**Servo motor for a robot's shoulder axis**

**Who and why**
- Plant operators run small six-axis arms and pay for their repairs. They need a compact servo motor with holding brake and resolver.
- An arm must not drop when power fails, and a repair must not mean a new arm.

**Performance**
- 750 W: 2.39 N m continuously at 3,000 rpm, 8.4 N m for 3 s; lightly loaded to 6,000 rpm.
- With power off, holds at least 3 N m throughout the brake's life.
- Shaft bears 490 N across, 5 mm from its end, and 196 N pushing it inward.

**Must fit**
- Gear housing: 72 mm bore, four M5 screws on a 68 mm square, an 80 mm square face. The motor closes the gear's oil chamber.
- Gear input: bolts to a 19 mm shaft end, 21 mm in front of the mounting face, with four M3 on a 12.5 mm circle.
- Controller: three-phase 230 V inverter, 4.6 A continuous and 16.9 A for 3 s; brake output 24 V ±10%; resolver input 6 V, 5 kHz; two temperature inputs.
- The arm's harness is a 400 mm cable run away.

**Limits**
- At most 165 mm behind the mounting face, 55 mm from shaft axis to the top of the cable exit, 4 kg.
- Mounting screws are tightened from behind, with the motor complete.

**Environment**
- 40 °C air, rated duty without a fan; washed-down cells.
- IP65 for the body; the harness ends in a dry space inside the arm.
- Each cable withstands a 100 N pull.

**Service**
- Brake and resolver can be reached with hand tools while the motor stays on the arm.

**Business**
- 4,000 a year.
- A middle-priced industrial product: long service counts for more than the lowest price.

---

**What the shaft and the length limit demand**

The side load acts 29 mm in front of the front bearing's middle, and the bearings stand 75 mm apart. The front one therefore carries 490 × 104 / 75 = 679 N, the rear one 189 N. Peak torque is 8.4 N m. Behind the flange I have 165 mm for two bearings, stator, brake and resolver, so every end turn and wall counts.

**A rotor that goes in from the front**

A separate front flange would add a joint between the bearing and the robot. I cast flange and frame in one piece instead, so the rotor has to enter through the front bearing's seat. That chooses the bearing. A 6004 is 42 mm outside, and past a 41 mm rotor there is no room for a shoulder behind it. A 6204, 47 mm outside, leaves one round a 42.5 mm throat. Its catalogue rating of about 13 kN is far above 679 N, so heat in the grease limits its life sooner than load.

The 6204 locates the shaft between a collar and a circlip. A screwed seal ring clamps its outer ring. The 6002 at the rear floats, and a wave washer preloads both with 110 N. A greased O-ring stops the floating ring from creeping round. At the circlip groove the side load gives 490 × 22 / (π × 19³ / 32) = 16 MPa, or 48 MPa with a notch factor of three, where 42CrMo4 endures 300 MPa or more.

**Torque within 41.5 mm of iron**

A distributed winding has long crossing end turns. If each end grew by 12 mm over the 8 mm I allow, the motor would be 173.5 mm long. Twelve slots with one coil per tooth, and ten poles, keep the ends short.

The stack is 83 sheets of 0.5 mm, with a 42 mm bore and a 0.5 mm air gap. Each tooth carries 41 turns of 0.71 mm wire. I estimate 0.622 N m/A cold. At 6,000 rpm that is 0.622 / √3 × 628 = 226 V between phases, below the inverter's 230 V. With the magnets at 80 °C I expect 2.7 N m at 4.6 A and 8.9 N m at 16.9 A.

Hot magnets set the stack's length. At 125 °C, 39 mm of iron would give only 2.37 N m rated and 8.0 N m at peak, short of the 2.39 and 8.4 N m asked for. With 41.5 mm the peak is 8.0 × 41.5 / 39 = 8.5 N m, and the rated torque likewise 2.5 N m.

Copper loss at rated current is about 3 × 4.6² × 1.25 Ω = 79 W when hot. The estimate is a winding near 140 °C and a rear housing near 120 °C. This decides the PPS end insulators, epoxy potting, FKM seals and bearing grease for 160 °C. Two PT1000 probes sit in the slots.

A four-layer FR4 ring board joins the 24 coil ends. Joining them by hand would take longer and leave more room for error.

**Keeping iron tight in aluminium**

The stack is 74.09 mm and its seat 74.00 to 74.02 mm. The middle of the fit, 0.08 mm, is used up after 0.08 / (74 × 9.8 × 10⁻⁶) = 110 K of warming, at about 130 °C. The loosest pair lets go much earlier, so retaining compound fills the joint and a pin in a notch clocks the stack. The compound's hold in a hot, loose pair is still to be tested.

On the rotor, two neodymium rings are glued to a steel core with 0.2 mm of elastic silicone. A rigid joint would let the warming core strain the brittle rings. Nine grooves in the core stay empty for the glue to bulge into. Peak torque shears the remaining glue with about 0.17 MPa. The second ring is skewed 3° against cogging. Brass rings at both ends give metal to remove for balancing.

**A brake that comes out as one unit**

A brake between stator and rear bearing would be shut in by the bearing. I put it behind, under the cover, where it can be built and tried on the bench and then slid onto a splined hub.

Six springs press with 312 N on a disc with two faces at 22.5 mm mean radius: 2 × 0.35 × 312 × 0.0225 = 4.9 N m. Glazed to a friction of 0.25 it holds 3.5 N m, and about 3.3 N m once wear and heat have also relaxed the springs. The magnet should pull with 590 N when hot at 21.6 V. The gap is 0.12 mm when new, set by spacers ground in grades, and the brake should still lift at 0.26 mm.

The resolver's stator sits in the back of the brake magnet. The magnet sits in a collar of the rear housing that is bored together with the bearing seat, so the resolver runs true without adjustment. Only its angle is set.

**Room for the mounting screws**

A full square body would cover the M5 heads. The frame is a 78.5 mm barrel with four lands, which leaves the corners open. The tightest place is beside the rear housing's 55 mm pads, where an 8.5 mm head still passes with 2 mm to spare.

**Wires out, water and oil kept out**

Connectors on the body would add height and need seals of their own. Two flying leads leave through a low PBT block instead: power, earth and brake in one, resolver and probes in the other. A moulded FKM seal closes round both, and a rib in the block clamps each lead on it. Phase wires drop through a port to the board; brake and resolver wires run back in a duct.

A 19 mm FKM lip seal faces the oil. O-rings close the seal ring and the frame joint, and a sponge gasket closes the cover. The pilot carries its own O-ring, fitted before the motor leaves the works: with an empty groove the motor could not close the oil chamber.

**Processes at 4,000 a year**

- Frame, rear housing and cover: die-cast A380. This volume carries the tools, and milling such hollow shapes from solid would waste most of the metal. The castings need draft, and machining is kept to seats, grooves, holes and the faces that locate other pieces.
- Laminations: stamped. Insulators and cable block: injection moulded.
- Shaft, core, hub, seal ring, spacers and brake magnet: turned. Ground seats are kept to fits and gaps.
- Brake plates and pressure plate: laser-cut, since simple outlines don't justify a press tool here.
- Bearings, shaft seal, magnets, resolver, brake coil, probes and screws: bought.

**Assembly and repair**

The potted stator drops into the heated frame. The finished rotor enters from the front, and the seal ring and the pilot's O-ring follow. Then come rear housing, wave washer, hub, tested brake and resolver. Direct current locks the rotor while the resolver is turned to zero and clamped. Cover, lead seal and cable block close the motor.

For repair, four screws free the cover. The three brake screws stay reachable outside the resolver's clamp.

**Check against the brief**

- Rated 2.39 N m: not shown. With magnets at 125 °C, about 0.515 × 41.5 / 39 × 4.6 = 2.5 N m, before the drag of lip seal, bearings and iron.
- Peak 8.4 N m: not shown either, with 8.9 N m at 80 °C and 8.5 N m at 125 °C, which is a narrow margin before the same drag. I must work the drag out, and lengthen the stack if it eats the margin, though 2% more iron already takes the back voltage at 6,000 rpm to 230 V. Both torques are to be tested with the magnets hot.
- 6,000 rpm: 226 V of 230 V, without the winding's own voltage drop, which has to be added; to be tested. If it falls short, the inverter must weaken the field, and the buyer has yet to say whether it can.
- Holding 3 N m: 3.3 N m calculated when worn and glazed; friction to be tested.
- Shaft loads: met. With the 196 N thrust, the front bearing's equivalent load is about 0.56 × 679 + 2 × 196 = 772 N, for which 13 kN gives a fatigue life of some 26,000 hours at 3,000 rpm.
- Gear housing and shaft interfaces: met. The pilot's O-ring comes in its groove, where the gear's bore squeezes it from 1.5 to 1.15 mm and so closes the oil chamber.
- Controller: windings, brake, resolver and two probes match it; brake release at 21.6 V to be tested.
- Length: met, 149.5 mm. Height: met, 48 mm over the block and about 51 mm over an arching lead.
- Mass: 3.6 kg estimated; to be weighed.
- Mounting screws from behind: met.
- Rated duty in 40 °C air: to be tested. The hot housing is a weak spot and shortens grease life, which must be worked out for 120 °C before release. It would also burn a hand, so the frame carries a warning triangle, and the motor must cool before anyone works on it. That risk stays open until the buyer says whether the arm shields the motor from touch.
- IP65 body: to be tested. Washing down would rust the tie, cover and block screws, which are blackened steel; they must become stainless.
- Cable pull: about 140 N estimated, to be tested.
- Cable run of 400 mm: met, about 470 mm on the shorter lead.
- Service access: met. There are no plugs inside, so replacing the brake or resolver means drawing in new wires, crimping them and renewing the lead's sleeve, whose end is shrunk solid. Either job ends with phasing the resolver, as its stator sits in the brake magnet. The arm must be propped while the brake is out, or lifted for phasing.
- Volume: the processes suit 4,000 a year. Price: not costed.

design.py (build123d, millimetres) builds the pieces and their assembly, and ends with product, the parts list, where each made piece names the folder of its shop programs. Its other words: bodies: what moves as one, the first standing still; joins: how the copies of a body hold; joints: a tree, each at 0 in the pose drawn; after: joints that move first; flexible: thin and springy; stops: copies that meet at the end of a range; springs: their two ends; cables: drawn only; order: each copy with the way it comes from, and how far; show: about six seconds of the product at work; stands: false if it is held, hung or bolted down; mounted: what a wall, door or bench holds; part_of: the larger machine; in_place: wound, tied or threaded where it sits; carries: the load of its use; yearly: how many are made in a year; spec: the ratings, loads, sizes and flows of such a product; drives: what moves each axis; tools: tool points with their payload; tolerances: datums, sizes and fits that matter, by piece. Part 1 of 2:

FILE: design.py
"""Axis servo motor for the shoulder of a small six-axis robot: 750 W, with holding brake and resolver.

Each round piece is built about z, which points to the rear; y is the top of the motor.
A station (..._AT) is a distance behind the flange's mounting face.
"""
from math import acos, cos, degrees, radians, sin, tan

from build123d import *


# ---- Fits, on the diameter
SLIP, CLOSE = 0.03, 0.02  # H7/g6; H7/h6 on the seats that centre the resolver
SHRINK, HUB_GRIP = 0.03, 0.02  # ground bores on ground seats
BEARING_GRIP, SEAT_GRIP = 0.01, 0.02  # k5 on the shaft; N7 round the locating bearing, as the aluminium grows when warm
LEAD_IN = 0.5
EDGE = 0.3
CLAMP_GAP = 0.2  # left under a retainer, so that its screws press on what it holds
CAST_R, CORE_DRAFT = 1, 1.5
TAP_DRILL = {2.5: 2.05, 3: 2.5, 4: 3.3}
CLEAR = {2.5: 2.9, 3: 3.4}
DRILL_POINT, UNDER_TAP = 140, 1.5
CORD, GLAND_W, GLAND_DEPTH = 1.5, 2, 1.15  # O-ring 1.5 and its groove
DOWEL_D, DOWEL_L, DOWEL_GRIP, DOWEL_SLIP, DOWEL_DRILL, DOWEL_DEPTH = 3, 8, 0.02, 0.04, 2.8, 4.5

# ---- Flange of the frame; its pilot and four holes for M5 mate with the robot's gear housing
SQUARE, FLANGE_T, FLANGE_R, FLANGE_EDGE_R, FLANGE_BLEND_R = 80, 5, 5, 0.5, 0.8
AXIS_HEIGHT = SQUARE / 2
MOUNT_PITCH, MOUNT_D = 68, 5.5
PILOT_D, PILOT_L, PILOT_GROOVE_AT = 72, 6, -4
RECESS_D = 67
SPIGOT_D, SPIGOT_END = 51, 3.5  # seat of the seal ring
NECK_D, NECK_END = 55.5, 22  # hub of the front bearing
THROAT_D = 42.5  # lets the rotor through
WEB_AT, GUSSET_W, GUSSET_END = 2.5, 6.5, 15  # four gussets tie the hub to the walls and take the ring screws
RING_THREAD_AT, RING_THREAD_END = 3, 11  # deep, so that the long screws stretch and keep their clamp when warm

# ---- Seal ring and shaft seal
RING_D, RING_T = 66.6, 3
RECESS_FLOOR = RING_T + CLAMP_GAP - PILOT_L
RING_SCREW_PCD, SINK_D = 59, 6.75
SEAL_D, SEAL_W, SEAL_AT = 45, 7, -5
RIM_BORE, RING_GROOVE_AT = 40, -1.5

# ---- Bearings with C3 clearance, FKM seals and polyurea grease for 160 C: bore, outside, width, outside of the inner ring
FRONT_BEARING, FRONT_BEARING_AT = (20, 47, 14, 28.6), 6  # 6204
REAR_BEARING, REAR_BEARING_AT = (15, 32, 9, 20.4), 83.5  # 6002
REAR_BEARING_END = REAR_BEARING_AT + REAR_BEARING[2]
RING_L = PILOT_L + FRONT_BEARING_AT
WAVE_BORE, WAVE_D, WAVE_T, WAVE_GAP = 26, 31.5, 0.5, 2  # pressed down from 3.1, it preloads both bearings with 110 N
CREEP_AT, CREEP_DEPTH = 87.3, 0.85  # groove of a greased O-ring: the outer ring can't creep round, but slides with 20 N

# ---- Body of the frame
FRAME_L = 76.5
BARREL_D, WAIST_D, WAIST_END = 78.5, 72, 29
LAND_W, LAND_R, BLEND_R, LAND_DRAFT = 48, 2.5, 1.5, 2
FRONT_ROOM_D, FRONT_ROOM_FLATS, FRONT_ROOM_BORE = 71.4, 68, 68.7  # room for the front end turns
TIE_X, TIE_Y, TIE_THREAD = 36.8, 20.8, 8
REAR_DOWEL, DOWEL_HOLE = (19, 36), 3.2  # the spigot alone centres the rear housing; the dowel clocks it in a clearance hole
STATOR_PIN_AT, STATOR_PIN_L = 66, 4  # in the bottom land

# ---- Stator
STACK_AT, SHEET_T, SHEETS = 31, 0.5, 83  # stacked to height, within 0.3; the rear housing leaves it 1
STACK_L = SHEET_T * SHEETS
STATOR_D, STATOR_BORE, TEETH = 74, 42, 12
STACK_D = STATOR_D + 0.09  # shrink fit for a hot frame; more would yield its thin corners in the cold
STACK_BAND, SEAT_BAND = 0.09, 0.02  # tolerances: the stack's lies about its size; the seat's and the rear spigot's lie above theirs
STACK_NOTCH_W, STACK_NOTCH_TO = 3.1, 35.7  # runs on the stator pin
TOOTH_W, TOOTH_FROM, SLOT_FLOOR_R = 6, 22.8, 33.2
SLOT_GAP, TIP_TO, SLOT_R = 2.6, 21.8, 0.5
INDEX_R, INDEX_D, PEG_D, PEG_L = 33.3, 1.6, 1.4, 2
LINER_T, LINER_LAP = 0.25, 2.4  # 2.65 of creepage from wire to core
INSULATOR_D, INSULATOR_H, SADDLE_T, SADDLE_R, SADDLE_WALL = 68.2, 8, 3.4, 1, 1.2
FENCE_T, FENCE_W, FENCE_H = 1.6, 8.4, 6.5
TAB_R, TAB_T, TAB_W, TAB_H, TAB_PLAY = 33.5, 0.9, 3, 3, 0.2  # the board meets the tabs before it meets the coils' ends
COIL_FROM, COIL_TO, NEEDLE_LANE = 23, SLOT_FLOOR_R - LINER_T, 2.2  # the winding needle runs between two finished coils
TAIL_X, TAIL_Y, COIL_END_D = 29.5, 4, 1.4  # the wire's ends are folded double and tinned, so that they stand stiff
BOARD_D, BOARD_T, BOARD_BORE, TAIL_HOLE = 68, 1.6, 42, 1.6
BOARD_AT = STACK_AT + STACK_L + INSULATOR_H
PHASE_R, PHASE_HOLE, PHASE_ANGLES = 24, 1.5, {"U": 96, "V": 75, "W": 114}
PROBE_D, PROBE_HOLE, PROBE_L, PROBE_R, PROBE_AT = 2.25, 2.4, 23, 31, 60.5
PROBE_ANGLES = (45, 105)  # wedged in the slots between coils of U and V, and of U and W
POTTING_BORE, POTTING_D, POTTING_CAP = 42.2, 65.8, 0.5

# ---- Shaft
NOSE_D, NOSE_AT = 19, -21
END_PCD, END_TURN, END_THREAD, CENTRE_D, CENTRE_L = 12.5, 5, 8, 1.6, 3
JOURNAL_AT, CLIP_GROOVE_D, CLIP_GROOVE_W, CLIP_T = 3, 19, 1.3, 1.2  # groove to DIN 471
COLLAR_D, CORE_SEAT_D, SHOULDER_D = 27, 24, 19
HUB_SEAT_D, HUB_SEAT_END, TAIL_D, SENSOR_SEAT_D = 12, 102.5, 11.5, 9.5
SENSOR_FLAT, SENSOR_FLAT_L = 0.5, 7  # clocks the resolver's rotor in line with the keyway
RELIEF_W, RELIEF_DEPTH = 1.5, 0.2  # grinding relief
KEY_W, KEY_L, KEYWAY_DEPTH, HUB_KEYWAY_TO = 4, 8, 2.5, 7.8  # DIN 6885

# ---- Rotor
ROTOR_D, ROTOR_L, ROTOR_BORE, MAGNET_RINGS, SKEW = 41, 42.5, 34, 2, 3
ROTOR_AT = STACK_AT + (STACK_L - ROTOR_L) / 2
CORE_D = ROTOR_BORE - 0.4  # room for an elastic glue, as the warm steel outgrows the rings: 30 MPa in them, of 80
GLUE_GROOVES, GLUE_GROOVE_PITCH, GLUE_GROOVE_W, GLUE_GROOVE_DEPTH = 9, 4, 1.5, 0.3  # left empty, for the glue to bulge into
BALANCE_D, BALANCE_BORE, BALANCE_T = 40, 30, 5
BALANCE_SEAT_D = BALANCE_BORE - 0.1
CORE_AT, CORE_L = ROTOR_AT - BALANCE_T, ROTOR_L + 2 * BALANCE_T

# ---- Rear housing
REAR_AT, REAR_L = FRAME_L, 20
EAR_T, PAD_FROM, PAD_W, PAD_R = 3, 1, 55, 0.8
SIDE_W, SIDE_H = 32, 39.5
FLATS, FLATS_TO = 66, 16
REAR_SPIGOT_L, REAR_GLAND_W, REAR_GLAND_DEPTH, REAR_CORD = 3, 1.4, 0.75, 1
REAR_SPIGOT_D, REAR_SEAT_D = STATOR_D - SLIP, REAR_BEARING[1] + 0.01
ROOM_D, ROOM_STEP, ROOM_STEP_Z = 69.4, 0.6, 7.6  # narrower behind the board
CORING_D, CORING_Z, CORING_X, CORING_Y = 5, 7.2, 18, 35.5
FLOOR_Z, WELL_Z, WELL_D = 13, 16, 64.6  # both sides of the floor; the brake's plates hang in the well behind it
SEAT_HUB_D, SEAT_HUB_Z, SEAT_HUB_END = 39, 6.5, 17.5
COLLAR_OUT, COLLAR_L, COLLAR_R, COLLAR_GAP = 69.5, 18, 0.6, 18  # centres brake and resolver
POST_W, POST_R, POST_PLAY = 6.6, 2.8, 0.7  # three posts carry the brake
EARTH_THREAD, EARTH_DRILLED = 6, 9  # in the foot of a post
DUCT_W, DUCT_FROM, DUCT_TO, DUCT_Z = 14, 29.5, 36.3, 5.5  # wire duct
PORT_W, PORT_L, PORT_R, PORT_Z, PORT_DRAFT = 10, 8, 2, 11, 3  # wire port under the cable block
COVER_SCREW_X, COVER_SCREW_Y, COVER_THREAD = 24.5, 36, 7

# ---- Brake, a unit that is built and tested on the bench
BRAKE_D, PLATE_D, BRAKE_PCD = 66, 63, 57
BRAKE_ANGLE, SPACER_ANGLE, SPRING_ANGLE, BRAKE_THREAD = 135, 75, 45, 7
BRAKE_PIN_Z, BRAKE_PIN_L, BRAKE_PIN_TO, PIN_SLOT_L = 4, 6, 34.6, 7  # a pin under the magnet clocks it in a slot of the collar
PLATE_AT, PLATE_T, PLATE_BORE, PLATE_HOLE = REAR_BEARING_END + WAVE_GAP, 2.8, 25.5, 2.7
PLATE_CORNER_R = 1.5  # clears the cast fillets beside the posts
DISC_AT, DISC_D, DISC_T, LINING_BORE, LINING_H = PLATE_AT + PLATE_T, 49, 3.5, 41, 0.3
ARMATURE_AT, ARMATURE_T, ARMATURE_BORE, HUB_ROOM_D, HUB_ROOM_L = DISC_AT + DISC_T, 4.8, 14, 26, 2
AIR_GAP = 0.12  # when new; the spacers are ground in grades, and picked to hold it within 0.02
SPACER_D, SPACER_L, SPACER_EDGE, NOTCH_W, NOTCH_R = 6, DISC_T + ARMATURE_T + AIR_GAP, 0.2, 6.1, 28.2
SOCKET_D, SOCKET_DRILL, SOCKET_L, STUB_L, SPACER_THREAD = 4.5, 4.3, 2.7, 2.5, 10
HUB_AT, HUB_L, HUB_CHAMFER = REAR_BEARING_END + 0.5, 9, 0.8
KEY_AT = HUB_AT + 0.75
SPLINE_MODULE, SPLINE_TEETH, SPLINE_ANGLE, SPLINE_PLAY = 1, 22, 20, 0.12  # with the armature's notches, 0.8 degrees of backlash
SPLINE_D = SPLINE_MODULE * SPLINE_TEETH
HUB_TIP_D, HUB_ROOT_D = SPLINE_D + 2 * SPLINE_MODULE, SPLINE_D - 2.5 * SPLINE_MODULE
DISC_ROOT_D, DISC_BORE = 24.4, 20.8
MAGNET_AT, MAGNET_L, MAGNET_BORE = DISC_AT + SPACER_L, 18, 13
MAGNET_D, POST_Z = BRAKE_D - CLOSE, MAGNET_AT - REAR_AT
WINDOW_IN, WINDOW_OUT, WINDOW_L = 31, 49.6, 15
LEAD_SLOT_W, LEAD_SLOT_L, WIRE_STEP_Y, WIRE_STEP_L = 4, 6, 28, 3
SPRING_D, SPRING_WIRE, SPRING_COILS, SPRING_FREE, POCKET_D, POCKET_L = 5, 0.9, 7, 14.9, 5.4, 11
SPRING_L = POCKET_L + AIR_GAP
HEAD_BORE_D, HEAD_BORE_L = 6, 3

# ---- Resolver, size 15
BACK_D, BACK_L, BACK_RELIEF_D, BACK_RELIEF_L = 50, 5, 24, 1
RESOLVER_D, RESOLVER_FLANGE_T, RESOLVER_BODY_D, RESOLVER_L, RESOLVER_BORE = 37, 3, 34, 16, 22
RESOLVER_SEAT_L = RESOLVER_FLANGE_T - CLAMP_GAP
RESOLVER_AT = MAGNET_AT + MAGNET_L + BACK_L - RESOLVER_SEAT_L
CLAMP_AT = RESOLVER_AT + RESOLVER_FLANGE_T
CLAMP_T, CLAMP_PCD, CLAMP_ANGLE, CLAMP_THREAD = 2.5, 43, 30, 5
CLAMP_D, CLAMP_BORE = 51, RESOLVER_BODY_D + 0.5
SHAFT_END = RESOLVER_AT + RESOLVER_L - 0.5
TAIL_THREAD, TAIL_WASHER_T = 9, 1.6

# ---- Rear cover
GASKET_T, GASKET_GAP, GASKET_LAND_W, COVER_FOOT_D = 1.5, 1, 42.5, 5.8
COVER_AT, COVER_L, COVER_FLANGE_T = REAR_AT + REAR_L + GASKET_GAP, 30, 2
COVER_D, RIB_W, RIB_H, RIB_R, RIB_SLOPE, COVER_DRAFT, COVER_EDGE_R = 76, 27.5, 38.3, 4, 20, 1.5, 2
COVER_WALL = 2.5
CAP_D, CAP_END_D, CAP_L, CAP_R = 66, 52, 22, 4  # cap over the resolver

# ---- Cable block and leads; the block's z points up and its y to the rear
BLOCK_W, BLOCK_L, BLOCK_TOP, BLOCK_R, BLOCK_EDGE_R = 26, 17, 8, 5, 1.5
BLOCK_SCREW_X, BLOCK_SCREW_Y, BLOCK_NOTCH_W, BLOCK_NOTCH_R, BLOCK_EAR_TOP = 10, 9.5, 6.4, 0.5, 3.5
BLOCK_WALL, BLOCK_FOOT_D, BLOCK_THREAD, BLOCK_DRILLED = 1.2, 5.5, 5.3, 6.1
MAT_T, MAT_GAP, BAR_W, BAR_T = 1.5, 1.15, 20.6, 3  # lead seal
BLOCK_H, BLOCK_EAR_T = BLOCK_TOP - MAT_GAP, BLOCK_EAR_TOP - MAT_GAP
BEAD_T, BEAD_H, BAR_RELIEF = 1.2, 0.7, 0.2  # bead round its bar
GROMMET_T, GROMMET_L = 0.8, 4.6  # its collar lines the port
RIB_AT, RIB_T, RIB_BITE = BLOCK_WALL + BAR_T, 2, 0.7  # a rib behind the bar clamps each lead on the mat against a pull of 140 N
FUNNEL_W, FUNNEL_TO = 14, 9  # where the sleeves end
LEAD_D, LEAD_X, LEAD_OVER_PAD, LEAD_GRIP_D = 5.5, 3.4, 3.4, 5.2
LEAD_H = LEAD_OVER_PAD - MAT_GAP
GRIP_Z = (MAT_T + MAT_GAP) / 2 + LEAD_H
LABEL_W, LABEL_R, LABEL_T, LABEL_AT = 30, 2, 0.1, 1.1
PLUG_L, PLUG_W, PLUG_T, PLUG_PITCH, PLUG_ROWS = 15.5, 11.2, 6.5, 2, 2.5
POWER_L, POWER_W, POWER_T, POWER_PITCH = 24, 19.4, 13.2, 6.2


def polar(radius, angle):
    return radius * cos(radians(angle)), radius * sin(radians(angle))


def circle_of(diameter, count, start=0):
    return [polar(diameter / 2, start + k * 360 / count) for k in range(count)]


def corners(x, y):
    return [(x, y), (-x, y), (-x, -y), (x, -y)]


MOUNT_HOLES = corners(MOUNT_PITCH / 2, MOUNT_PITCH / 2)
RING_SCREWS = circle_of(RING_SCREW_PCD, 4, 45)
TIE_SCREWS = corners(TIE_X, TIE_Y)
END_HOLES = circle_of(END_PCD, 4, 45)
PEG_ANGLES = (0, 90, 180)
PEGS = [polar(INDEX_R, angle) for angle in PEG_ANGLES]
BRAKE_SCREWS = circle_of(BRAKE_PCD, 3, BRAKE_ANGLE)
SPACERS = circle_of(BRAKE_PCD, 3, SPACER_ANGLE)
SPRINGS = circle_of(BRAKE_PCD, 6, SPRING_ANGLE)
CLAMP_SCREWS = circle_of(CLAMP_PCD, 3, CLAMP_ANGLE)
COVER_SCREWS = corners(COVER_SCREW_X, COVER_SCREW_Y)
BLOCK_SCREWS = [(BLOCK_SCREW_X, BLOCK_SCREW_Y), (-BLOCK_SCREW_X, BLOCK_SCREW_Y)]
EARTH_SCREW = BRAKE_SCREWS[0]
PROBES = [polar(PROBE_R, angle) for angle in PROBE_ANGLES]
TOOTH_PITCH = 360 / TEETH
BASE = (Align.CENTER, Align.CENTER, Align.MIN)
TOP = (Align.CENTER, Align.CENTER, Align.MAX)


def section(points):
    """Half of a round piece's section, from (radius, z) corners."""
    with BuildSketch(Plane.XZ) as half:
        Polygon(*points, align=None)
    return half.sketch


def sleeve(bore, outside, length, inner=EDGE, outer=EDGE):
    """The corners of a plain ring with broken edges."""
    a, b = bore / 2, outside / 2
    return [(a + inner, 0), (b - outer, 0), (b, outer), (b, length - outer), (b - outer, length), (a + inner, length), (a, length - inner), (a, inner)]


def bore(d, depth, drilled=None, drill_d=None, mouth=0.0):
    """A blind hole toward -z: d to depth, the drill's own size further on, and its point."""
    drilled, r = drilled or depth, (drill_d or d) / 2
    points = [(0, 0), (d / 2 + mouth, 0), (d / 2, -mouth), (d / 2, -depth), (r, -depth), (r, -drilled), (0, -drilled - r / tan(radians(DRILL_POINT / 2)))]
    with BuildPart(mode=Mode.PRIVATE) as hole:
        revolve(section(list(dict.fromkeys(points))), Axis.Z)
    return hole.part


def tapped(d, depth, drilled=None, mouth=0.0):
    return bore(d, depth, drilled or depth + UNDER_TAP, TAP_DRILL[d], mouth)


def from_front(z, places):
    return [Location((x, y, z), (180, 0, 0)) for x, y in places]


def from_rear(z, places):
    return [Location((x, y, z)) for x, y in places]


def outline(barrel_d, upright, level, blend=BLEND_R, slope=LAND_DRAFT, flats=None):
    """A housing's outline: a barrel with four lands. upright and level: (width, height, corner radius)."""
    with BuildSketch() as shape:
        Circle(barrel_d / 2)
        if flats:
            Rectangle(flats, SQUARE, mode=Mode.INTERSECT)
        for angle, (width, height, radius) in zip((0, 90, 180, 270), (upright, level) * 2):
            with BuildSketch(mode=Mode.PRIVATE) as land:
                foot, rise = height / 2, height / 2 * tan(radians(slope))
                Polygon((width / 2, height), (-width / 2, height), (-width / 2 - rise, foot), (width / 2 + rise, foot), align=None)
                fillet(land.vertices().group_by(Axis.Y)[-1], radius)
            add(land.sketch, rotation=angle)
        if blend:
            fillet([v for v in shape.vertices() if abs(Vector(v).length - barrel_d / 2) < 1e-4], blend)
    return shape.sketch


FRAME_LAND = (LAND_W, SQUARE / 2, LAND_R)
PAD_LAND = (PAD_W, SQUARE / 2, PAD_R)
SIDE_LAND = (SIDE_W, SIDE_H, LAND_R)


# ---------------------------------------------------------------- housings
def dowel_hole(d):
    return bore(d, DOWEL_DEPTH, DOWEL_DEPTH + 1, DOWEL_DRILL, EDGE)


def edges_at(shape, z):
    return shape.edges().filter_by(lambda e: abs(e.bounding_box().min.Z - z) + e.bounding_box().size.Z < 1e-3)


def flange_bores():
    """From the nose inward: recess and seat of the seal ring, bearing seat, throat."""
    seat, seat_end, floor, step = (FRONT_BEARING[1] - SEAT_GRIP) / 2, FRONT_BEARING_AT + FRONT_BEARING[2], RECESS_FLOOR, SPIGOT_END + 2 * CLAMP_GAP
    return [(RECESS_D / 2, -PILOT_L), (RECESS_D / 2, floor), (SPIGOT_D / 2 + LEAD_IN, floor), (SPIGOT_D / 2, floor + 1), (SPIGOT_D / 2, step),
            (seat + LEAD_IN, step), (seat, step + LEAD_IN), (seat, seat_end), (THROAT_D / 2, seat_end), (THROAT_D / 2, NECK_END)]


def stator_bores():
    """From the rear end inward: the stator's seat and shoulder, and room for its front insulator."""
    seat, room = STATOR_D / 2, FRONT_ROOM_BORE / 2
    return [(seat + EDGE, FRAME_L), (seat, FRAME_L - EDGE), (seat, STACK_AT), (room, STACK_AT), (room, NECK_END)]


def flange_blend():
    """The blend between the flange's back and the body."""
    with BuildPart(mode=Mode.PRIVATE) as blend:
        Cylinder(SQUARE, FLANGE_T, align=BASE)
        extrude(outline(WAIST_D, FRAME_LAND, FRAME_LAND), 2 * FLANGE_T)
        fillet(edges_at(blend, FLANGE_T).filter_by(lambda e: e.length < SQUARE), FLANGE_BLEND_R)
        with BuildSketch():
            RectangleRounded(SQUARE - 2 * FLANGE_EDGE_R, SQUARE - 2 * FLANGE_EDGE_R, FLANGE_R - FLANGE_EDGE_R)
        extrude(amount=FLANGE_T + 2 * FLANGE_BLEND_R, mode=Mode.INTERSECT)
    return blend.part


def front_room(stock):
    """The cored room in front of the stator; it runs on round the bearing's hub, between the gussets."""
    with BuildPart(mode=Mode.PRIVATE) as room:
        with BuildSketch(Plane.XY.offset(STACK_AT + stock)) as plan:
            Circle(FRONT_ROOM_D / 2)
            Rectangle(FRONT_ROOM_FLATS, FRONT_ROOM_FLATS, rotation=45, mode=Mode.INTERSECT)
            fillet([v for v in plan.vertices() if abs(v.Y) > 1], 5 * CAST_R)
        extrude(amount=GUSSET_END - STACK_AT - stock, taper=1)
        with BuildSketch(Plane.XY.offset(GUSSET_END)):  # the hub
            with Locations(Rot(0, 0, 45)):
                Circle(NECK_D / 2)
        extrude(amount=NECK_END + stock - GUSSET_END, taper=CORE_DRAFT, mode=Mode.SUBTRACT)
        floor = room.faces().sort_by(Axis.Z)[0]
        with BuildSketch(Plane.XY.offset(GUSSET_END)) as pockets:
            add(Pos(0, 0, -GUSSET_END) * floor)
            for angle in (45, 135):
                Rectangle(SQUARE, GUSSET_W, rotation=angle, mode=Mode.SUBTRACT)
            fillet([v for v in pockets.vertices() if abs(abs(v.X) - abs(v.Y)) < GUSSET_W], 1.5 * CAST_R)
        extrude(amount=WEB_AT - GUSSET_END, taper=CORE_DRAFT)
        fillet(edges_at(room, WEB_AT), CAST_R)
    return room.part


def frame_blank(stock=0.0):
    """Flange and body with the cored room; stock lies on both end faces, the stator's shoulder and the hub's end."""
    with BuildPart(mode=Mode.PRIVATE) as blank:
        with BuildSketch(Plane.XY.offset(-stock)):
            RectangleRounded(SQUARE, SQUARE, FLANGE_R)
        extrude(amount=FLANGE_T + stock)
        fillet(edges_at(blank, FLANGE_T), FLANGE_EDGE_R)
        add(flange_blend())
        extrude(outline(WAIST_D, FRAME_LAND, FRAME_LAND), WAIST_END)
        extrude(Pos(0, 0, WAIST_END) * outline(BARREL_D, FRAME_LAND, FRAME_LAND), FRAME_L - WAIST_END + stock)
        add(front_room(stock), mode=Mode.SUBTRACT)
    return blank.part


def make_frame():
    """Flange and body are one casting."""
    pilot, groove = PILOT_D / 2, PILOT_D / 2 - GLAND_DEPTH
    with BuildPart() as frame:
        add(frame_blank())
        revolve(section([  # pilot with its O-ring groove
            (0, -PILOT_L), (pilot - LEAD_IN, -PILOT_L), (pilot, LEAD_IN - PILOT_L), (pilot, PILOT_GROOVE_AT), (groove, PILOT_GROOVE_AT),
            (groove, PILOT_GROOVE_AT + GLAND_W), (pilot, PILOT_GROOVE_AT + GLAND_W), (pilot, 0), (0, 0)]), Axis.Z)
        revolve(section([(0, -PILOT_L), *flange_bores(), *stator_bores()[::-1], (0, FRAME_L)]), Axis.Z, mode=Mode.SUBTRACT)
        with Locations(*MOUNT_HOLES):
            Hole(MOUNT_D / 2)
        ring_thread, ring_shank = tapped(3, RING_THREAD_END - RECESS_FLOOR), bore(CLEAR[3], RING_THREAD_AT - RECESS_FLOOR)
        with Locations(*from_front(RECESS_FLOOR, RING_SCREWS)):
            add([ring_thread, ring_shank], mode=Mode.SUBTRACT)
        tie_thread, dowel = tapped(3, TIE_THREAD), dowel_hole(DOWEL_D - DOWEL_GRIP)
        with Locations(*from_rear(FRAME_L, TIE_SCREWS)):
            add(tie_thread, mode=Mode.SUBTRACT)
        with Locations(*from_rear(FRAME_L, [REAR_DOWEL])):
            add(dowel, mode=Mode.SUBTRACT)
        with Locations(Location((0, -SQUARE / 2, STATOR_PIN_AT), (-90, 0, 0))):
            Cylinder((DOWEL_D - DOWEL_GRIP) / 2, STATOR_PIN_L, align=BASE, mode=Mode.SUBTRACT)
    return frame.part


def wire_duct():
    """Leads from under the cable block back into the cover."""
    with BuildPart(mode=Mode.PRIVATE) as duct:
        with BuildSketch(Plane.XY.offset(REAR_L + 1)):
            with Locations((0, (DUCT_FROM + DUCT_TO) / 2)):
                RectangleRounded(DUCT_W, DUCT_TO - DUCT_FROM, 2)
        extrude(amount=DUCT_Z - REAR_L - 1, taper=CORE_DRAFT)
    return duct.part


def wire_port():
    with BuildPart(mode=Mode.PRIVATE) as port:
        with BuildSketch(Plane.XZ.offset(-SQUARE / 2)):
            with Locations((0, PORT_Z)):
                RectangleRounded(PORT_W, PORT_L, PORT_R)
        extrude(amount=SQUARE / 2 - DUCT_TO + 1.5, taper=PORT_DRAFT)
    return port.part


def pad_coring():
    """Four blind holes that thin the corners of the pads; the cover's gasket closes them."""
    with BuildPart(mode=Mode.PRIVATE) as holes:
        with BuildSketch(Plane.XY.offset(REAR_L)):
            with Locations(*corners(CORING_X, CORING_Y)):
                Circle(CORING_D / 2)
        extrude(amount=CORING_Z - REAR_L, taper=2)
        fillet(holes.edges().group_by(Axis.Z)[0], CAST_R)
    return holes.part


def post_plan(play=0.0):
    """The posts that carry the brake, or with play the notches round them."""
    reach = 2 * POST_W
    with BuildSketch() as plan:
        with PolarLocations((BRAKE_PCD - POST_W + reach) / 2, 3, BRAKE_ANGLE):
            RectangleRounded(reach + 2 * play, POST_W + 2 * play, POST_R + play)
    return plan.sketch


def rear_room(stock):
    """Room for end turns, board and wires, round the bearing's hub."""
    lean = tan(radians(CORE_DRAFT))

    def wall(z, step=0.0):
        return ROOM_D / 2 - (z + REAR_SPIGOT_L) * lean - step, z

    mouth, hub = -REAR_SPIGOT_L - stock, SEAT_HUB_D / 2
    with BuildPart(mode=Mode.PRIVATE) as room:
        revolve(section([(0, mouth), wall(mouth), wall(ROOM_STEP_Z), wall(ROOM_STEP_Z + 1, ROOM_STEP), wall(FLOOR_Z, ROOM_STEP),
                         (hub, FLOOR_Z), (hub - (FLOOR_Z - SEAT_HUB_Z) * lean, SEAT_HUB_Z), (0, SEAT_HUB_Z)]), Axis.Z)
        fillet(edges_at(room, FLOOR_Z), CAST_R)
    return room.part


def brake_well(stock):
    """Room for the brake's plates, between the posts and round the bearing's hub."""
    with BuildPart(mode=Mode.PRIVATE) as well:
        with BuildSketch(Plane.XY.offset(POST_Z + stock)) as plan:
            Circle(WELL_D / 2)
            add(post_plan(), mode=Mode.SUBTRACT)
            fillet([v for v in plan.vertices() if abs(Vector(v).length - WELL_D / 2) < 1e-4 and abs(v.Y) > 1e-4], 1.5 * CAST_R)
        extrude(amount=WELL_Z - POST_Z - stock, taper=CORE_DRAFT)
        with BuildSketch(Plane.XY.offset(WELL_Z)):
            Circle(SEAT_HUB_D / 2)
        extrude(amount=SEAT_HUB_END - WELL_Z, taper=CORE_DRAFT, mode=Mode.SUBTRACT)
        fillet(edges_at(well, WELL_Z), CAST_R)
        with BuildSketch(Plane.XY.offset(POST_Z + stock)):  # the collar as cast
            Circle(WELL_D / 2)
        extrude(amount=REAR_L + COLLAR_L - POST_Z - stock, taper=-CORE_DRAFT)
    return well.part


def rear_blank(stock=0.0):
    """The rear housing without its holes and bores; stock lies on the front face, the spigot and the posts."""
    with BuildPart(mode=Mode.PRIVATE) as blank:
        extrude(Pos(0, 0, -stock) * outline(BARREL_D, FRAME_LAND, FRAME_LAND), EAR_T + stock)
        extrude(Pos(0, 0, PAD_FROM) * outline(BARREL_D, PAD_LAND, SIDE_LAND, blend=0, flats=FLATS), FLATS_TO - PAD_FROM)
        extrude(Pos(0, 0, FLATS_TO) * outline(BARREL_D, PAD_LAND, SIDE_LAND, blend=0), REAR_L - FLATS_TO)
        with BuildSketch():  # spigot
            Circle(REAR_SPIGOT_D / 2 + stock)
        extrude(amount=-REAR_SPIGOT_L - stock, taper=4 if stock else 0)
        if stock:
            fillet(edges_at(blank, -stock).sort_by(SortBy.LENGTH)[-1], CAST_R)
        with BuildSketch(Plane.XY.offset(REAR_L)):  # collar round the brake
            Circle(COLLAR_OUT / 2)
        extrude(amount=COLLAR_L, taper=1)
        fillet(edges_at(blank, REAR_L).sort_by(SortBy.LENGTH)[-1], COLLAR_R)
        with BuildSketch(Plane.XY.offset(REAR_L)):  # its gap for the wires
            with Locations((0, BRAKE_D / 2)):
                Rectangle(COLLAR_GAP, COLLAR_GAP / 2)
        extrude(amount=COLLAR_L, taper=-CORE_DRAFT, mode=Mode.SUBTRACT)
        for hollow in (rear_room(stock), brake_well(stock), wire_duct(), wire_port(), pad_coring()):
            add(hollow, mode=Mode.SUBTRACT)
    return blank.part


def collar_bore():
    """From the collar's mouth to the faces of the posts."""
    brake, end = BRAKE_D / 2, REAR_L + COLLAR_L
    return [(brake + LEAD_IN, end), (brake, end - LEAD_IN), (brake, POST_Z)]


def make_rear_housing():
    spigot, seat, creep = REAR_SPIGOT_D / 2, REAR_SEAT_D / 2, CREEP_AT - REAR_AT
    with BuildPart() as housing:
        add(rear_blank())
        revolve(section([  # O-ring groove and lead-in of the spigot
            (spigot + 1, 0), (spigot - REAR_GLAND_DEPTH, 0), (spigot - REAR_GLAND_DEPTH, -REAR_GLAND_W), (spigot, -REAR_GLAND_W),
            (spigot, EDGE - REAR_SPIGOT_L), (spigot - EDGE, -REAR_SPIGOT_L), (spigot + 1, -REAR_SPIGOT_L)]), Axis.Z, mode=Mode.SUBTRACT)
        revolve(section([  # bearing seat with its O-ring groove
            (0, SEAT_HUB_Z), (seat + LEAD_IN, SEAT_HUB_Z), (seat, SEAT_HUB_Z + LEAD_IN), (seat, creep), (seat + CREEP_DEPTH, creep),
            (seat + CREEP_DEPTH, creep + REAR_GLAND_W), (seat, creep + REAR_GLAND_W), (seat, SEAT_HUB_END - EDGE), (seat + EDGE, SEAT_HUB_END),
            (0, SEAT_HUB_END)]), Axis.Z, mode=Mode.SUBTRACT)
        revolve(section([(0, REAR_L + COLLAR_L), *collar_bore(), (0, POST_Z)]), Axis.Z, mode=Mode.SUBTRACT)
        with Locations((0, -BRAKE_D / 2, REAR_L + COLLAR_L)):  # slot for the brake's pin
            Box(DOWEL_D + DOWEL_SLIP, 2 * DOWEL_D, PIN_SLOT_L, align=TOP, mode=Mode.SUBTRACT)
        with Locations(*TIE_SCREWS):
            Cylinder(CLEAR[3] / 2, EAR_T, align=BASE, mode=Mode.SUBTRACT)
        for hole, places in ((tapped(3, BRAKE_THREAD), from_rear(POST_Z, BRAKE_SCREWS)),
                             (tapped(3, COVER_THREAD), from_rear(REAR_L, COVER_SCREWS)),
                             (tapped(3, EARTH_THREAD, EARTH_DRILLED), from_front(FLOOR_Z, [EARTH_SCREW])),
                             (bore(DOWEL_HOLE, DOWEL_DEPTH, mouth=EDGE), from_front(0, [REAR_DOWEL])),
                             (tapped(3, BLOCK_THREAD, BLOCK_DRILLED), [Location((x, SQUARE / 2, z), (-90, 0, 0)) for x, z in BLOCK_SCREWS])):
            with Locations(*places):
                add(hole, mode=Mode.SUBTRACT)
    return housing.part


def cover_outline(wall=0.0):
    rib = (RIB_W - 2 * wall * tan(radians(45 - RIB_SLOPE / 2)), RIB_H - wall, RIB_R - wall)
    return outline(COVER_D - 2 * wall, rib, rib, blend=BLEND_R + wall, slope=RIB_SLOPE)


def cover_body(wall=0.0):
    """The cover's outside, or with wall the room in it."""
    shoulder, root = COVER_L - wall, CAP_D / 2 - wall * 0.7
    with BuildPart(mode=Mode.PRIVATE) as body:
        extrude(cover_outline(wall), shoulder)
        draft(body.faces().sort_by(Axis.Z)[1:-1], Plane.XY, COVER_DRAFT)
        fillet(body.edges().group_by(Axis.Z)[-1], COVER_EDGE_R - wall / 2)
        with Locations((0, 0, shoulder)):
            Cone(root, CAP_END_D / 2 - wall * 0.7, CAP_L, align=BASE)
        fillet(body.edges().group_by(Axis.Z)[-1], CAP_R - wall)
        fillet([e for e in body.edges().filter_by(GeomType.CIRCLE) if abs(e.radius - root) < 1e-4], 1 + wall)
    return body.part


def make_rear_cover():
    with BuildPart() as cover:
        extrude(outline(BARREL_D, PAD_LAND, SIDE_LAND, blend=0), COVER_FLANGE_T)
        add(cover_body())
        add(cover_body(COVER_WALL), mode=Mode.SUBTRACT)
        with BuildSketch():  # feet take the screws' force and set the gasket's squeeze
            with Locations(*COVER_SCREWS):
                Circle(COVER_FOOT_D / 2)
        extrude(amount=-GASKET_GAP, taper=3)
        with Locations(*from_rear(COVER_FLANGE_T, COVER_SCREWS)):
            Hole(CLEAR[3] / 2, COVER_FLANGE_T + GASKET_GAP)
    return cover.part


def make_cover_gasket():
    with BuildPart() as gasket:
        with BuildSketch():
            add(outline(BARREL_D, (GASKET_LAND_W, SQUARE / 2, PAD_R), SIDE_LAND, blend=0))
            add(cover_outline(COVER_WALL), mode=Mode.SUBTRACT)
        extrude(amount=GASKET_T)
    return gasket.part


def ring_outside():
    """From the rim that clamps the front bearing's outer ring, over the spigot, to the face."""
    out, spigot, rim, step = RING_D / 2, (SPIGOT_D - SLIP) / 2, FRONT_BEARING[1] / 2 - 0.2, SPIGOT_END + PILOT_L
    return [(rim - EDGE, RING_L), (rim, RING_L - EDGE), (rim, step), (spigot - LEAD_IN, step), (spigot, step - LEAD_IN), (spigot, RING_T),
            (out - LEAD_IN, RING_T), (out, RING_T - LEAD_IN), (out, 0)]


def ring_inside():
    seal, floor = SEAL_D / 2, SEAL_AT + SEAL_W + PILOT_L
    return [(seal + 1, 0), (seal, 1), (seal, floor), (RIM_BORE / 2, floor), (RIM_BORE / 2, RING_L)]


def make_seal_ring():
    with BuildPart() as ring:
        revolve(section(ring_outside() + ring_inside()), Axis.Z)
        with BuildSketch(Plane.XY.offset(RING_GROOVE_AT + PILOT_L)):  # O-ring groove
            Circle(SPIGOT_D / 2 + 1)
            Circle(SPIGOT_D / 2 - GLAND_DEPTH, mode=Mode.SUBTRACT)
        extrude(amount=GLAND_W, mode=Mode.SUBTRACT)
        with Locations(*from_front(0, RING_SCREWS)):
            CounterSinkHole(CLEAR[3] / 2, SINK_D / 2, RING_T, 90)
    return ring.part


def block_plan():
    with BuildSketch() as plan:
        Rectangle(BLOCK_W, BLOCK_L, align=(Align.CENTER, Align.MIN))
        fillet(plan.vertices().group_by(Axis.Y)[-1], BLOCK_R)
    return plan.sketch


def block_room():
    """The hollows of the cable block: a chamber for the seal's bar, and behind the rib a funnel that leads the wires to the port."""
    with BuildPart(mode=Mode.PRIVATE) as room:
        with BuildSketch() as funnel:
            side = [(FUNNEL_W / 2, RIB_AT + RIB_T), (PORT_W / 2, FUNNEL_TO), (PORT_W / 2, BLOCK_L - 1.5 * BLOCK_WALL)]
            Polygon(*side, *[(-x, y) for x, y in side[::-1]], align=None)
            fillet(funnel.vertices(), 0.6)
        extrude(amount=BLOCK_H - BLOCK_WALL)
        draft(room.faces().sort_by(Axis.Z)[1:-1], Plane.XY, 1)
        with BuildSketch():
            with Locations((0, BLOCK_WALL + BAR_T / 2)):
                RectangleRounded(BAR_W, BAR_T, 0.6)
        extrude(amount=BLOCK_H - BLOCK_WALL, taper=1)
    return room.part


def block_notches():
    """Room for the screw heads, with a rounded rim."""
    with BuildPart(mode=Mode.PRIVATE) as notches:
        with BuildSketch(Plane.XY.offset(BLOCK_EAR_T)):
            for x, y in BLOCK_SCREWS:
                SlotCenterPoint((1.5 * x, y), (x, y), BLOCK_NOTCH_W)
        extrude(amount=BLOCK_H - BLOCK_EAR_T)
        with Locations((0, 0, BLOCK_H)):
            Cylinder(2 * BLOCK_W, 1, align=BASE)
        draft(notches.faces().filter_by(lambda f: BLOCK_EAR_T + 1 < f.center().Z < BLOCK_H - 1), Plane.XY.offset(BLOCK_EAR_T), -1)
        fillet(edges_at(notches, BLOCK_H).filter_by(lambda e: e.length < BLOCK_W), BLOCK_NOTCH_R)
    return notches.part


def block_body():
    with BuildPart(mode=Mode.PRIVATE) as body:
        extrude(block_plan(), BLOCK_H, taper=1)
        fillet(body.edges().group_by(Axis.Z)[-1].sort_by(Axis.Y)[1:], BLOCK_EDGE_R)
        add(block_notches(), mode=Mode.SUBTRACT)
        with BuildSketch():  # feet set the mat's squeeze
            with Locations(*BLOCK_SCREWS):
                Circle(BLOCK_FOOT_D / 2)
        extrude(amount=-MAT_GAP, taper=3)
    return body.part


def make_cable_block():
    with BuildPart() as block:
        add(block_body())
        with Locations(*BLOCK_SCREWS):
            Hole(CLEAR[3] / 2)
        add(block_room(), mode=Mode.SUBTRACT)
        for behind, thickness, height in ((BLOCK_WALL, BLOCK_WALL, LEAD_H), (RIB_AT + RIB_T, RIB_T, LEAD_H - RIB_BITE)):
            with BuildSketch(Plane.XZ.offset(-behind - 0.5)):  # an arch over each lead, in the wall and lower in the rib
                with Locations((LEAD_X, height), (-LEAD_X, height)):
                    Circle(LEAD_D / 2)
                    Rectangle(LEAD_D, LEAD_D / 2, align=(Align.CENTER, Align.MAX))
            extrude(amount=thickness + 1, mode=Mode.SUBTRACT)
    return block.part


def seal_throat():
    """The wires' way through the lead seal's mat and collar."""
    with BuildPart(mode=Mode.PRIVATE) as throat:
        with BuildSketch(Plane.XY.offset(MAT_T)):
            with Locations((0, PORT_Z)):
                RectangleRounded(PORT_W - 2 * GROMMET_T, PORT_L - 2 * GROMMET_T, PORT_R - GROMMET_T)
        extrude(amount=-MAT_T - GROMMET_L, taper=PORT_DRAFT)
    return throat.part


def make_lead_seal():
    """A mat under the cable block, with a bar that seals round both leads and a collar in the port; the bar's bead seals against the block."""
    height = BLOCK_H - BLOCK_WALL - (MAT_T - MAT_GAP) / 2
    with BuildPart() as seal:
        with BuildSketch():
            add(block_plan())
            for x, y in BLOCK_SCREWS:
                SlotCenterPoint((1.5 * x, y), (x, y), BLOCK_FOOT_D + 0.4, mode=Mode.SUBTRACT)
        extrude(amount=MAT_T)
        with BuildSketch():
            with Locations((0, PORT_Z)):
                RectangleRounded(PORT_W, PORT_L, PORT_R)
        extrude(amount=-GROMMET_L, taper=PORT_DRAFT)
        add(seal_throat(), mode=Mode.SUBTRACT)
        for width, thickness, radius, rise in ((BAR_W, BAR_T, 0.6, -BAR_RELIEF), (BAR_W + 2 * BEAD_H, BEAD_T, 0.4, BEAD_H)):
            with BuildSketch(Plane.XY.offset(MAT_T)):
                with Locations((0, BLOCK_WALL + BAR_T / 2)):
                    RectangleRounded(width, thickness, radius)
            extrude(amount=height + rise, taper=1)
        with BuildSketch(Plane.XZ.offset(-RIB_AT)):
            with Locations((LEAD_X, GRIP_Z), (-LEAD_X, GRIP_Z)):
                Circle(LEAD_GRIP_D / 2)
        extrude(amount=BLOCK_L, mode=Mode.SUBTRACT)
    return seal.part


# ---------------------------------------------------------------- stator
def turned(x, y, angle):
    return x * cos(radians(angle)) - y * sin(radians(angle)), x * sin(radians(angle)) + y * cos(radians(angle))


def slot():
    """A slot that lies along x, between two straight teeth, with a round floor."""
    side = [(STATOR_BORE / 2 - 1, SLOT_GAP / 2), (TIP_TO, SLOT_GAP / 2), *[turned(x, -TOOTH_W / 2, TOOTH_PITCH / 2) for x in (TOOTH_FROM, STATOR_D / 2)]]
    with BuildSketch() as shape:
        Polygon(*[(x, -y) for x, y in side], *side[::-1], align=None)
        with Locations(Rot(0, 0, 180)):
            Circle(SLOT_FLOOR_R, mode=Mode.INTERSECT)
        fillet([v for v in shape.vertices() if abs(v.Y) > SLOT_GAP], SLOT_R)
    return shape.sketch


def make_lamination():
    opening = slot()
    with BuildPart() as lamination:
        with BuildSketch():
            Circle(STACK_D / 2)
            Circle(STATOR_BORE / 2, mode=Mode.SUBTRACT)
            with PolarLocations(0, TEETH, TOOTH_PITCH / 2):
                add(opening, mode=Mode.SUBTRACT)
            with Locations(*PEGS):
                Circle(INDEX_D / 2, mode=Mode.SUBTRACT)
            with Locations((0, -STACK_NOTCH_TO)):
                RectangleRounded(STACK_NOTCH_W, STACK_NOTCH_W, EDGE, align=(Align.CENTER, Align.MAX), mode=Mode.SUBTRACT)
        extrude(amount=SHEET_T)
    return lamination.part


def make_slot_liner():
    with BuildPart() as liner:
        with BuildSketch():
            add(slot())
            offset(amount=-LINER_T, mode=Mode.SUBTRACT)
            Rectangle(2 * TAIL_X, SLOT_GAP + 0.4, mode=Mode.SUBTRACT)
        extrude(amount=STACK_L + 2 * LINER_LAP)
    return liner.part


def insulator_hollows():
    """In an end insulator's flat face: the laps where the liners stand out of the stack, and the coring of the saddles."""
    opening, length = slot(), COIL_TO - COIL_FROM - 2 * SADDLE_WALL
    with BuildPart(mode=Mode.PRIVATE) as hollows:
        with BuildSketch():
            with PolarLocations(0, TEETH, TOOTH_PITCH / 2):
                add(opening)
        extrude(amount=LINER_LAP)
        with BuildSketch():
            with PolarLocations((COIL_FROM + COIL_TO) / 2, TEETH):
                RectangleRounded(length, TOOTH_W - 2 * SADDLE_WALL, 0.6)
        extrude(amount=SADDLE_T - SADDLE_WALL, taper=2)
    return hollows.part


def insulator_arm():
    """The saddle on a tooth along x, and the fence that keeps its coil out of the bore."""
    with BuildPart(mode=Mode.PRIVATE) as arm:
        with BuildSketch(Plane.YZ.offset(COIL_FROM - FENCE_T / 2)) as saddle:
            Rectangle(TOOTH_W + 2 * LINER_T, SADDLE_T, align=(Align.CENTER, Align.MIN))
            fillet(saddle.vertices().group_by(Axis.Y)[-1], SADDLE_R)
        extrude(amount=SLOT_FLOOR_R - COIL_FROM + FENCE_T / 2)
        with BuildSketch():
            with Locations((COIL_FROM - FENCE_T / 2, 0)):
                RectangleRounded(FENCE_T, FENCE_W, 0.5)
        extrude(amount=FENCE_H, taper=1)
    return arm.part


def make_end_insulator():
    """A ring with a saddle and a fence on each tooth; three pegs stand in the stack, and three tabs locate the board."""
    arm = insulator_arm()
    with BuildPart() as insulator:
        lean = INSULATOR_H * tan(radians(0.5))
        revolve(section([(COIL_TO, 0), (INSULATOR_D / 2, 0), (INSULATOR_D / 2 - lean, INSULATOR_H), (COIL_TO + lean, INSULATOR_H)]), Axis.Z)
        with PolarLocations(0, TEETH):
            add(arm)
        add(insulator_hollows(), mode=Mode.SUBTRACT)
        with Locations(*PEGS):
            Cylinder(PEG_D / 2, PEG_L, align=TOP)
        with Locations(*[Location((*polar(TAB_R, angle), INSULATOR_H), angle) for angle in PEG_ANGLES]):
            Box(TAB_T, TAB_W, TAB_H, align=BASE)
    return insulator.part


def coil_body():
    """The outside of a coil on a tooth along x: it fills its half of each slot up to the needle's lane."""
    inner, half = TOOTH_W / 2 + LINER_T, radians(TOOTH_PITCH / 2)
    with BuildPart(mode=Mode.PRIVATE) as body:
        for x in (COIL_FROM, SLOT_FLOOR_R):
            build = x * tan(half) - NEEDLE_LANE / 2 / cos(half) - inner
            with BuildSketch(Plane.YZ.offset(x)):
                RectangleRounded(2 * (inner + build), STACK_L + 2 * (SADDLE_T + build), build + SADDLE_R)
        loft(ruled=True)
        Cylinder(COIL_TO, 2 * STACK_L, rotation=(0, 0, 180), mode=Mode.INTERSECT)
        with Locations((TAIL_X, TAIL_Y, STACK_L / 2 + SADDLE_T), (TAIL_X, -TAIL_Y, STACK_L / 2 + SADDLE_T)):
            Cylinder(COIL_END_D / 2, INSULATOR_H - SADDLE_T + BOARD_T + 0.6, align=BASE)
    return body.part


def make_tooth_coil():
    """41 turns of 0.71 wire, 0.77 over the enamel, where 45 would go; both ends are led up through the board. Drawn as one solid"""
    with BuildPart() as coil:
        add(coil_body())
        with BuildSketch(Plane.YZ):
            RectangleRounded(TOOTH_W + 2 * LINER_T, STACK_L + 2 * SADDLE_T, SADDLE_R)
        extrude(amount=SLOT_FLOOR_R, mode=Mode.SUBTRACT)
    return coil.part


TOOTH_ANGLES = [90 - k * TOOTH_PITCH for k in range(TEETH)]
COIL_ENDS = [(turned(TAIL_X, TAIL_Y, a), turned(TAIL_X, -TAIL_Y, a)) for a in TOOTH_ANGLES]
PHASE_PADS = {name: polar(PHASE_R, angle) for name, angle in PHASE_ANGLES.items()}


def board_plan():
    """The board's outline, with a notch for each tab of the end insulator."""
    with BuildSketch() as plan:
        Circle(BOARD_D / 2)
        with Locations(*[Location(polar(TAB_R - TAB_T / 2 - TAB_PLAY, angle), angle) for angle in PEG_ANGLES]):
            RectangleRounded(TAB_W, TAB_W + 2 * TAB_PLAY, 0.5, align=(Align.MIN, Align.CENTER), mode=Mode.SUBTRACT)
    return plan.sketch


def make_connection_board():
    with BuildPart() as board:
        with BuildSketch():
            add(board_plan())
            Circle(BOARD_BORE / 2, mode=Mode.SUBTRACT)
            with Locations(*[end for ends in COIL_ENDS for end in ends]):
                Circle(TAIL_HOLE / 2, mode=Mode.SUBTRACT)
            with Locations(*PHASE_PADS.values()):
                Circle(PHASE_HOLE / 2, mode=Mode.SUBTRACT)
            with Locations(*PROBES):
                Circle(PROBE_HOLE / 2, mode=Mode.SUBTRACT)
        extrude(amount=BOARD_T)
    return board.part


def make_temperature_probe():
    with BuildPart() as probe:
        Cylinder(PROBE_D / 2, PROBE_L, align=BASE)
        fillet(probe.edges().sort_by(Axis.Z)[0], 0.8)
    return probe.part

def make_potting():
    """Resin, cast round the winding on a mandrel: it parts the phases, shuts the slots, and beds the probes and the board."""
    arm, coil, liner, probe = insulator_arm(), coil_body(), make_slot_liner(), make_temperature_probe()
    sheet = make_lamination().faces().sort_by(Axis.Z)[0]
    with BuildPart() as potting:
        with BuildSketch(Plane.XY.offset(-INSULATOR_H - POTTING_CAP)):
            Circle(POTTING_D / 2)
            Circle(POTTING_BORE / 2, mode=Mode.SUBTRACT)
        extrude(amount=STACK_L + 2 * INSULATOR_H + POTTING_CAP)
        extrude(sheet, STACK_L, dir=(0, 0, 1), mode=Mode.SUBTRACT)
        for held in (Rot(180, 0, 0) * arm, Pos(0, 0, STACK_L) * arm, Pos(0, 0, -LINER_LAP) * Rot(0, 0, TOOTH_PITCH / 2) * liner, Pos(0, 0, STACK_L / 2) * coil):
            with PolarLocations(0, TEETH):
                add(held, mode=Mode.SUBTRACT)
        with Locations(*from_rear(PROBE_AT - STACK_AT, PROBES)):
            add(probe, mode=Mode.SUBTRACT)
    return potting.part


# ---------------------------------------------------------------- rotor
def shaft_steps():
    """The shaft from nose to tail: (diameter, from, to, ground)."""
    bearing_end = FRONT_BEARING_AT + FRONT_BEARING[2]
    return [(NOSE_D, NOSE_AT, JOURNAL_AT, True), (FRONT_BEARING[0] + BEARING_GRIP, JOURNAL_AT, bearing_end, True),
            (COLLAR_D, bearing_end, CORE_AT, False), (CORE_SEAT_D + SHRINK, CORE_AT, CORE_AT + CORE_L, True),
            (SHOULDER_D, CORE_AT + CORE_L, REAR_BEARING_AT, False), (REAR_BEARING[0] + BEARING_GRIP, REAR_BEARING_AT, HUB_AT, True),
            (HUB_SEAT_D + HUB_GRIP, HUB_AT, HUB_SEAT_END, True), (TAIL_D, HUB_SEAT_END, RESOLVER_AT, False),
            (SENSOR_SEAT_D - CLOSE, RESOLVER_AT, SHAFT_END, True)]


def shaft_grooves():
    """Reliefs at the ground shoulders, and the circlip's groove: (diameter, from, width)."""
    found = [(CLIP_GROOVE_D, FRONT_BEARING_AT - CLIP_GROOVE_W, CLIP_GROOVE_W)]
    for d, start, end, ground in shaft_steps():
        if ground and start > NOSE_AT:
            found.append((round(d - 2 * RELIEF_DEPTH, 1), end - RELIEF_W if end < CORE_AT else start, RELIEF_W))
    return found


def shaft_outline(nose, stock=0.0):
    """The nose or the tail, from its free end to the collar, with stock where it is ground. A low step is all chamfer."""
    steps, way = [step for step in shaft_steps() if (step[1] < CORE_AT) == nose], 1 if nose else -1
    points, before = [], 0
    for d, start, end, ground in steps[::way]:
        (near, far), radius = (start, end)[::way], d / 2 + stock * ground
        edge = radius - before if radius - before < 0.8 else EDGE + stock * ground
        points += [(radius - edge, near), (radius, near + way * edge), (radius, far)][edge == radius - before:]
        before = radius
    return points


def make_shaft():
    with BuildPart() as shaft:
        revolve(section([(0, NOSE_AT), *shaft_outline(True), *shaft_outline(False)[::-1], (0, SHAFT_END)]), Axis.Z)
        for d, z, width in shaft_grooves():
            revolve(section([(d / 2, z), (d / 2 + 2, z), (d / 2 + 2, z + width), (d / 2, z + width)]), Axis.Z, mode=Mode.SUBTRACT)
        end_thread, centre, tail_thread = tapped(3, END_THREAD, mouth=EDGE), bore(CENTRE_D, CENTRE_L, mouth=0.2), tapped(4, TAIL_THREAD, mouth=LEAD_IN)
        with Locations(*from_front(NOSE_AT, END_HOLES)):  # four M3 for the reducer's wave generator
            add(end_thread, mode=Mode.SUBTRACT)
        with Locations(*from_front(NOSE_AT, [(0, 0)])):
            add(centre, mode=Mode.SUBTRACT)
        with Locations((0, 0, SHAFT_END)):
            add(tail_thread, mode=Mode.SUBTRACT)
        with BuildSketch(Plane.YZ.offset(HUB_SEAT_D / 2 - KEYWAY_DEPTH)):
            with Locations((0, KEY_AT + KEY_L / 2)):
                SlotOverall(KEY_L, KEY_W, rotation=90)
        extrude(amount=KEY_W, mode=Mode.SUBTRACT)
        with Locations((SENSOR_SEAT_D / 2 - SENSOR_FLAT, 0, SHAFT_END)):
            Box(SENSOR_FLAT, SENSOR_SEAT_D, SENSOR_FLAT_L, align=(Align.MIN, Align.CENTER, Align.MAX), mode=Mode.SUBTRACT)
    return shaft.part


GLUE_GROOVES_AT = [(CORE_L - GLUE_GROOVE_W) / 2 + (k - GLUE_GROOVES // 2) * GLUE_GROOVE_PITCH for k in range(GLUE_GROOVES)]


def make_rotor_core():
    hole, step, out = CORE_SEAT_D / 2, BALANCE_SEAT_D / 2, CORE_D / 2
    half = [(hole, LEAD_IN), (hole + LEAD_IN, 0), (step - LEAD_IN, 0), (step, LEAD_IN), (step, BALANCE_T), (out - EDGE, BALANCE_T), (out, BALANCE_T + EDGE)]
    with BuildPart() as core:
        revolve(section([*half, *[(r, CORE_L - z) for r, z in half[::-1]]]), Axis.Z)
        with BuildSketch(Plane.XZ):
            with Locations(*[(out, z) for z in GLUE_GROOVES_AT]):
                Rectangle(2 * GLUE_GROOVE_DEPTH, GLUE_GROOVE_W, align=(Align.CENTER, Align.MIN))
        revolve(axis=Axis.Z, mode=Mode.SUBTRACT)
    return core.part


def make_magnet_ring():
    with BuildPart() as magnet:
        revolve(section(sleeve(ROTOR_BORE, ROTOR_D, ROTOR_L / MAGNET_RINGS)), Axis.Z)
    return magnet.part


def make_balance_ring():
    with BuildPart() as ring:
        revolve(section(sleeve(BALANCE_BORE, BALANCE_D, BALANCE_T, inner=LEAD_IN)), Axis.Z)
    return ring.part


# ---------------------------------------------------------------- brake and resolver seat
def spline_plan(core_d, tip_d, play=0.0):
    """Involute teeth round a core, each thinner by play."""
    pressure = radians(SPLINE_ANGLE)
    base = SPLINE_D / 2 * cos(pressure)

    def flank(radius, side):
        roll = acos(min(base / radius, 1))
        return polar(radius, side * (90 / SPLINE_TEETH + degrees(tan(pressure) - pressure - tan(roll) + roll - play / SPLINE_D)))

    with BuildSketch() as tooth:
        with BuildLine():
            for side in (1, -1):
                Line(flank(HUB_ROOT_D / 2 - 1, side), flank(base, side))
                ThreePointArc(*[flank(radius, side) for radius in (base, SPLINE_D / 2, tip_d / 2)])
            Line(flank(HUB_ROOT_D / 2 - 1, 1), flank(HUB_ROOT_D / 2 - 1, -1))
            ThreePointArc(flank(tip_d / 2, 1), (tip_d / 2, 0), flank(tip_d / 2, -1))
        make_face()
    with BuildSketch() as plan:
        Circle(core_d / 2)
        with PolarLocations(0, SPLINE_TEETH):
            add(tooth.sketch)
    return plan.sketch


def make_brake_hub():
    with BuildPart() as hub:
        revolve(section(sleeve(HUB_SEAT_D, HUB_TIP_D, HUB_L, inner=LEAD_IN, outer=HUB_CHAMFER)), Axis.Z)
        extrude(spline_plan(HUB_ROOT_D, DISC_ROOT_D, SPLINE_PLAY), HUB_L, mode=Mode.INTERSECT)
        Box(HUB_KEYWAY_TO, KEY_W, HUB_L, align=(Align.MIN, Align.CENTER, Align.MIN), mode=Mode.SUBTRACT)
    return hub.part


def disc_blank(stock=0.0):
    """The friction disc without its spline: a web, and a rim that alone rubs; stock lies on the rim's faces."""
    out, rim, lean = DISC_D / 2, LINING_BORE / 2, tan(radians(1))
    low, high = -stock, DISC_T + stock
    with BuildPart(mode=Mode.PRIVATE) as blank:
        revolve(section([(0, LINING_H), (rim - LINING_H, LINING_H), (rim + stock, low), (out - low * lean, low), (out - high * lean, high),
                         (rim + stock, high), (rim - LINING_H, DISC_T - LINING_H), (0, DISC_T - LINING_H)]), Axis.Z)
    return blank.part


def make_friction_disc(stock=0.0):
    with BuildPart() as disc:
        add(disc_blank(stock))
        extrude(spline_plan(DISC_BORE, DISC_ROOT_D), DISC_T, mode=Mode.SUBTRACT)
    return disc.part


def plate_plan(notch_w=0.0):
    """The outline of both brake plates, clear of the posts; the armature also has notches that slide on the spacers."""
    with BuildSketch() as plan:
        Circle(PLATE_D / 2)
        add(post_plan(POST_PLAY), mode=Mode.SUBTRACT)
        fillet([v for v in plan.vertices() if abs(Vector(v).length - PLATE_D / 2) < 1e-4 and abs(v.Y) > 1e-4], PLATE_CORNER_R)
        if notch_w:
            with PolarLocations(NOTCH_R + NOTCH_W / 2, 3, SPACER_ANGLE):
                SlotCenterToCenter(NOTCH_W, notch_w, mode=Mode.SUBTRACT)
    return plan.sketch


def make_counterplate():
    with BuildPart() as plate:
        extrude(plate_plan(), PLATE_T)
        Hole(PLATE_BORE / 2)
        with Locations(*SPACERS):
            Hole(PLATE_HOLE / 2)
    return plate.part


def make_armature():
    with BuildPart() as armature:
        extrude(plate_plan(NOTCH_W), ARMATURE_T)
        Hole(ARMATURE_BORE / 2)
        Cylinder(HUB_ROOM_D / 2, HUB_ROOM_L, align=BASE, mode=Mode.SUBTRACT)
    return armature.part


def spacer_outside():
    """From the stub that is pressed into the magnet, to the face that the counterplate lies on."""
    stub, out, end = (SOCKET_D + DOWEL_GRIP) / 2, SPACER_D / 2, SPACER_L + STUB_L
    return [(stub - SPACER_EDGE, end), (stub, end - SPACER_EDGE), (stub, SPACER_L), (out, SPACER_L), (out, SPACER_EDGE), (out - SPACER_EDGE, 0)]


def make_brake_spacer():
    with BuildPart() as spacer:
        revolve(section([(0, SPACER_L + STUB_L), *spacer_outside(), (0, 0)]), Axis.Z)
        Hole(PLATE_HOLE / 2)
    return spacer.part


def magnet_outside():
    out, back, end = MAGNET_D / 2, BACK_D / 2, MAGNET_L + BACK_L
    return [(back - EDGE, end), (back, end - EDGE), (back, MAGNET_L), (out - LEAD_IN, MAGNET_L), (out, MAGNET_L - LEAD_IN), (out, LEAD_IN), (out - LEAD_IN, 0)]
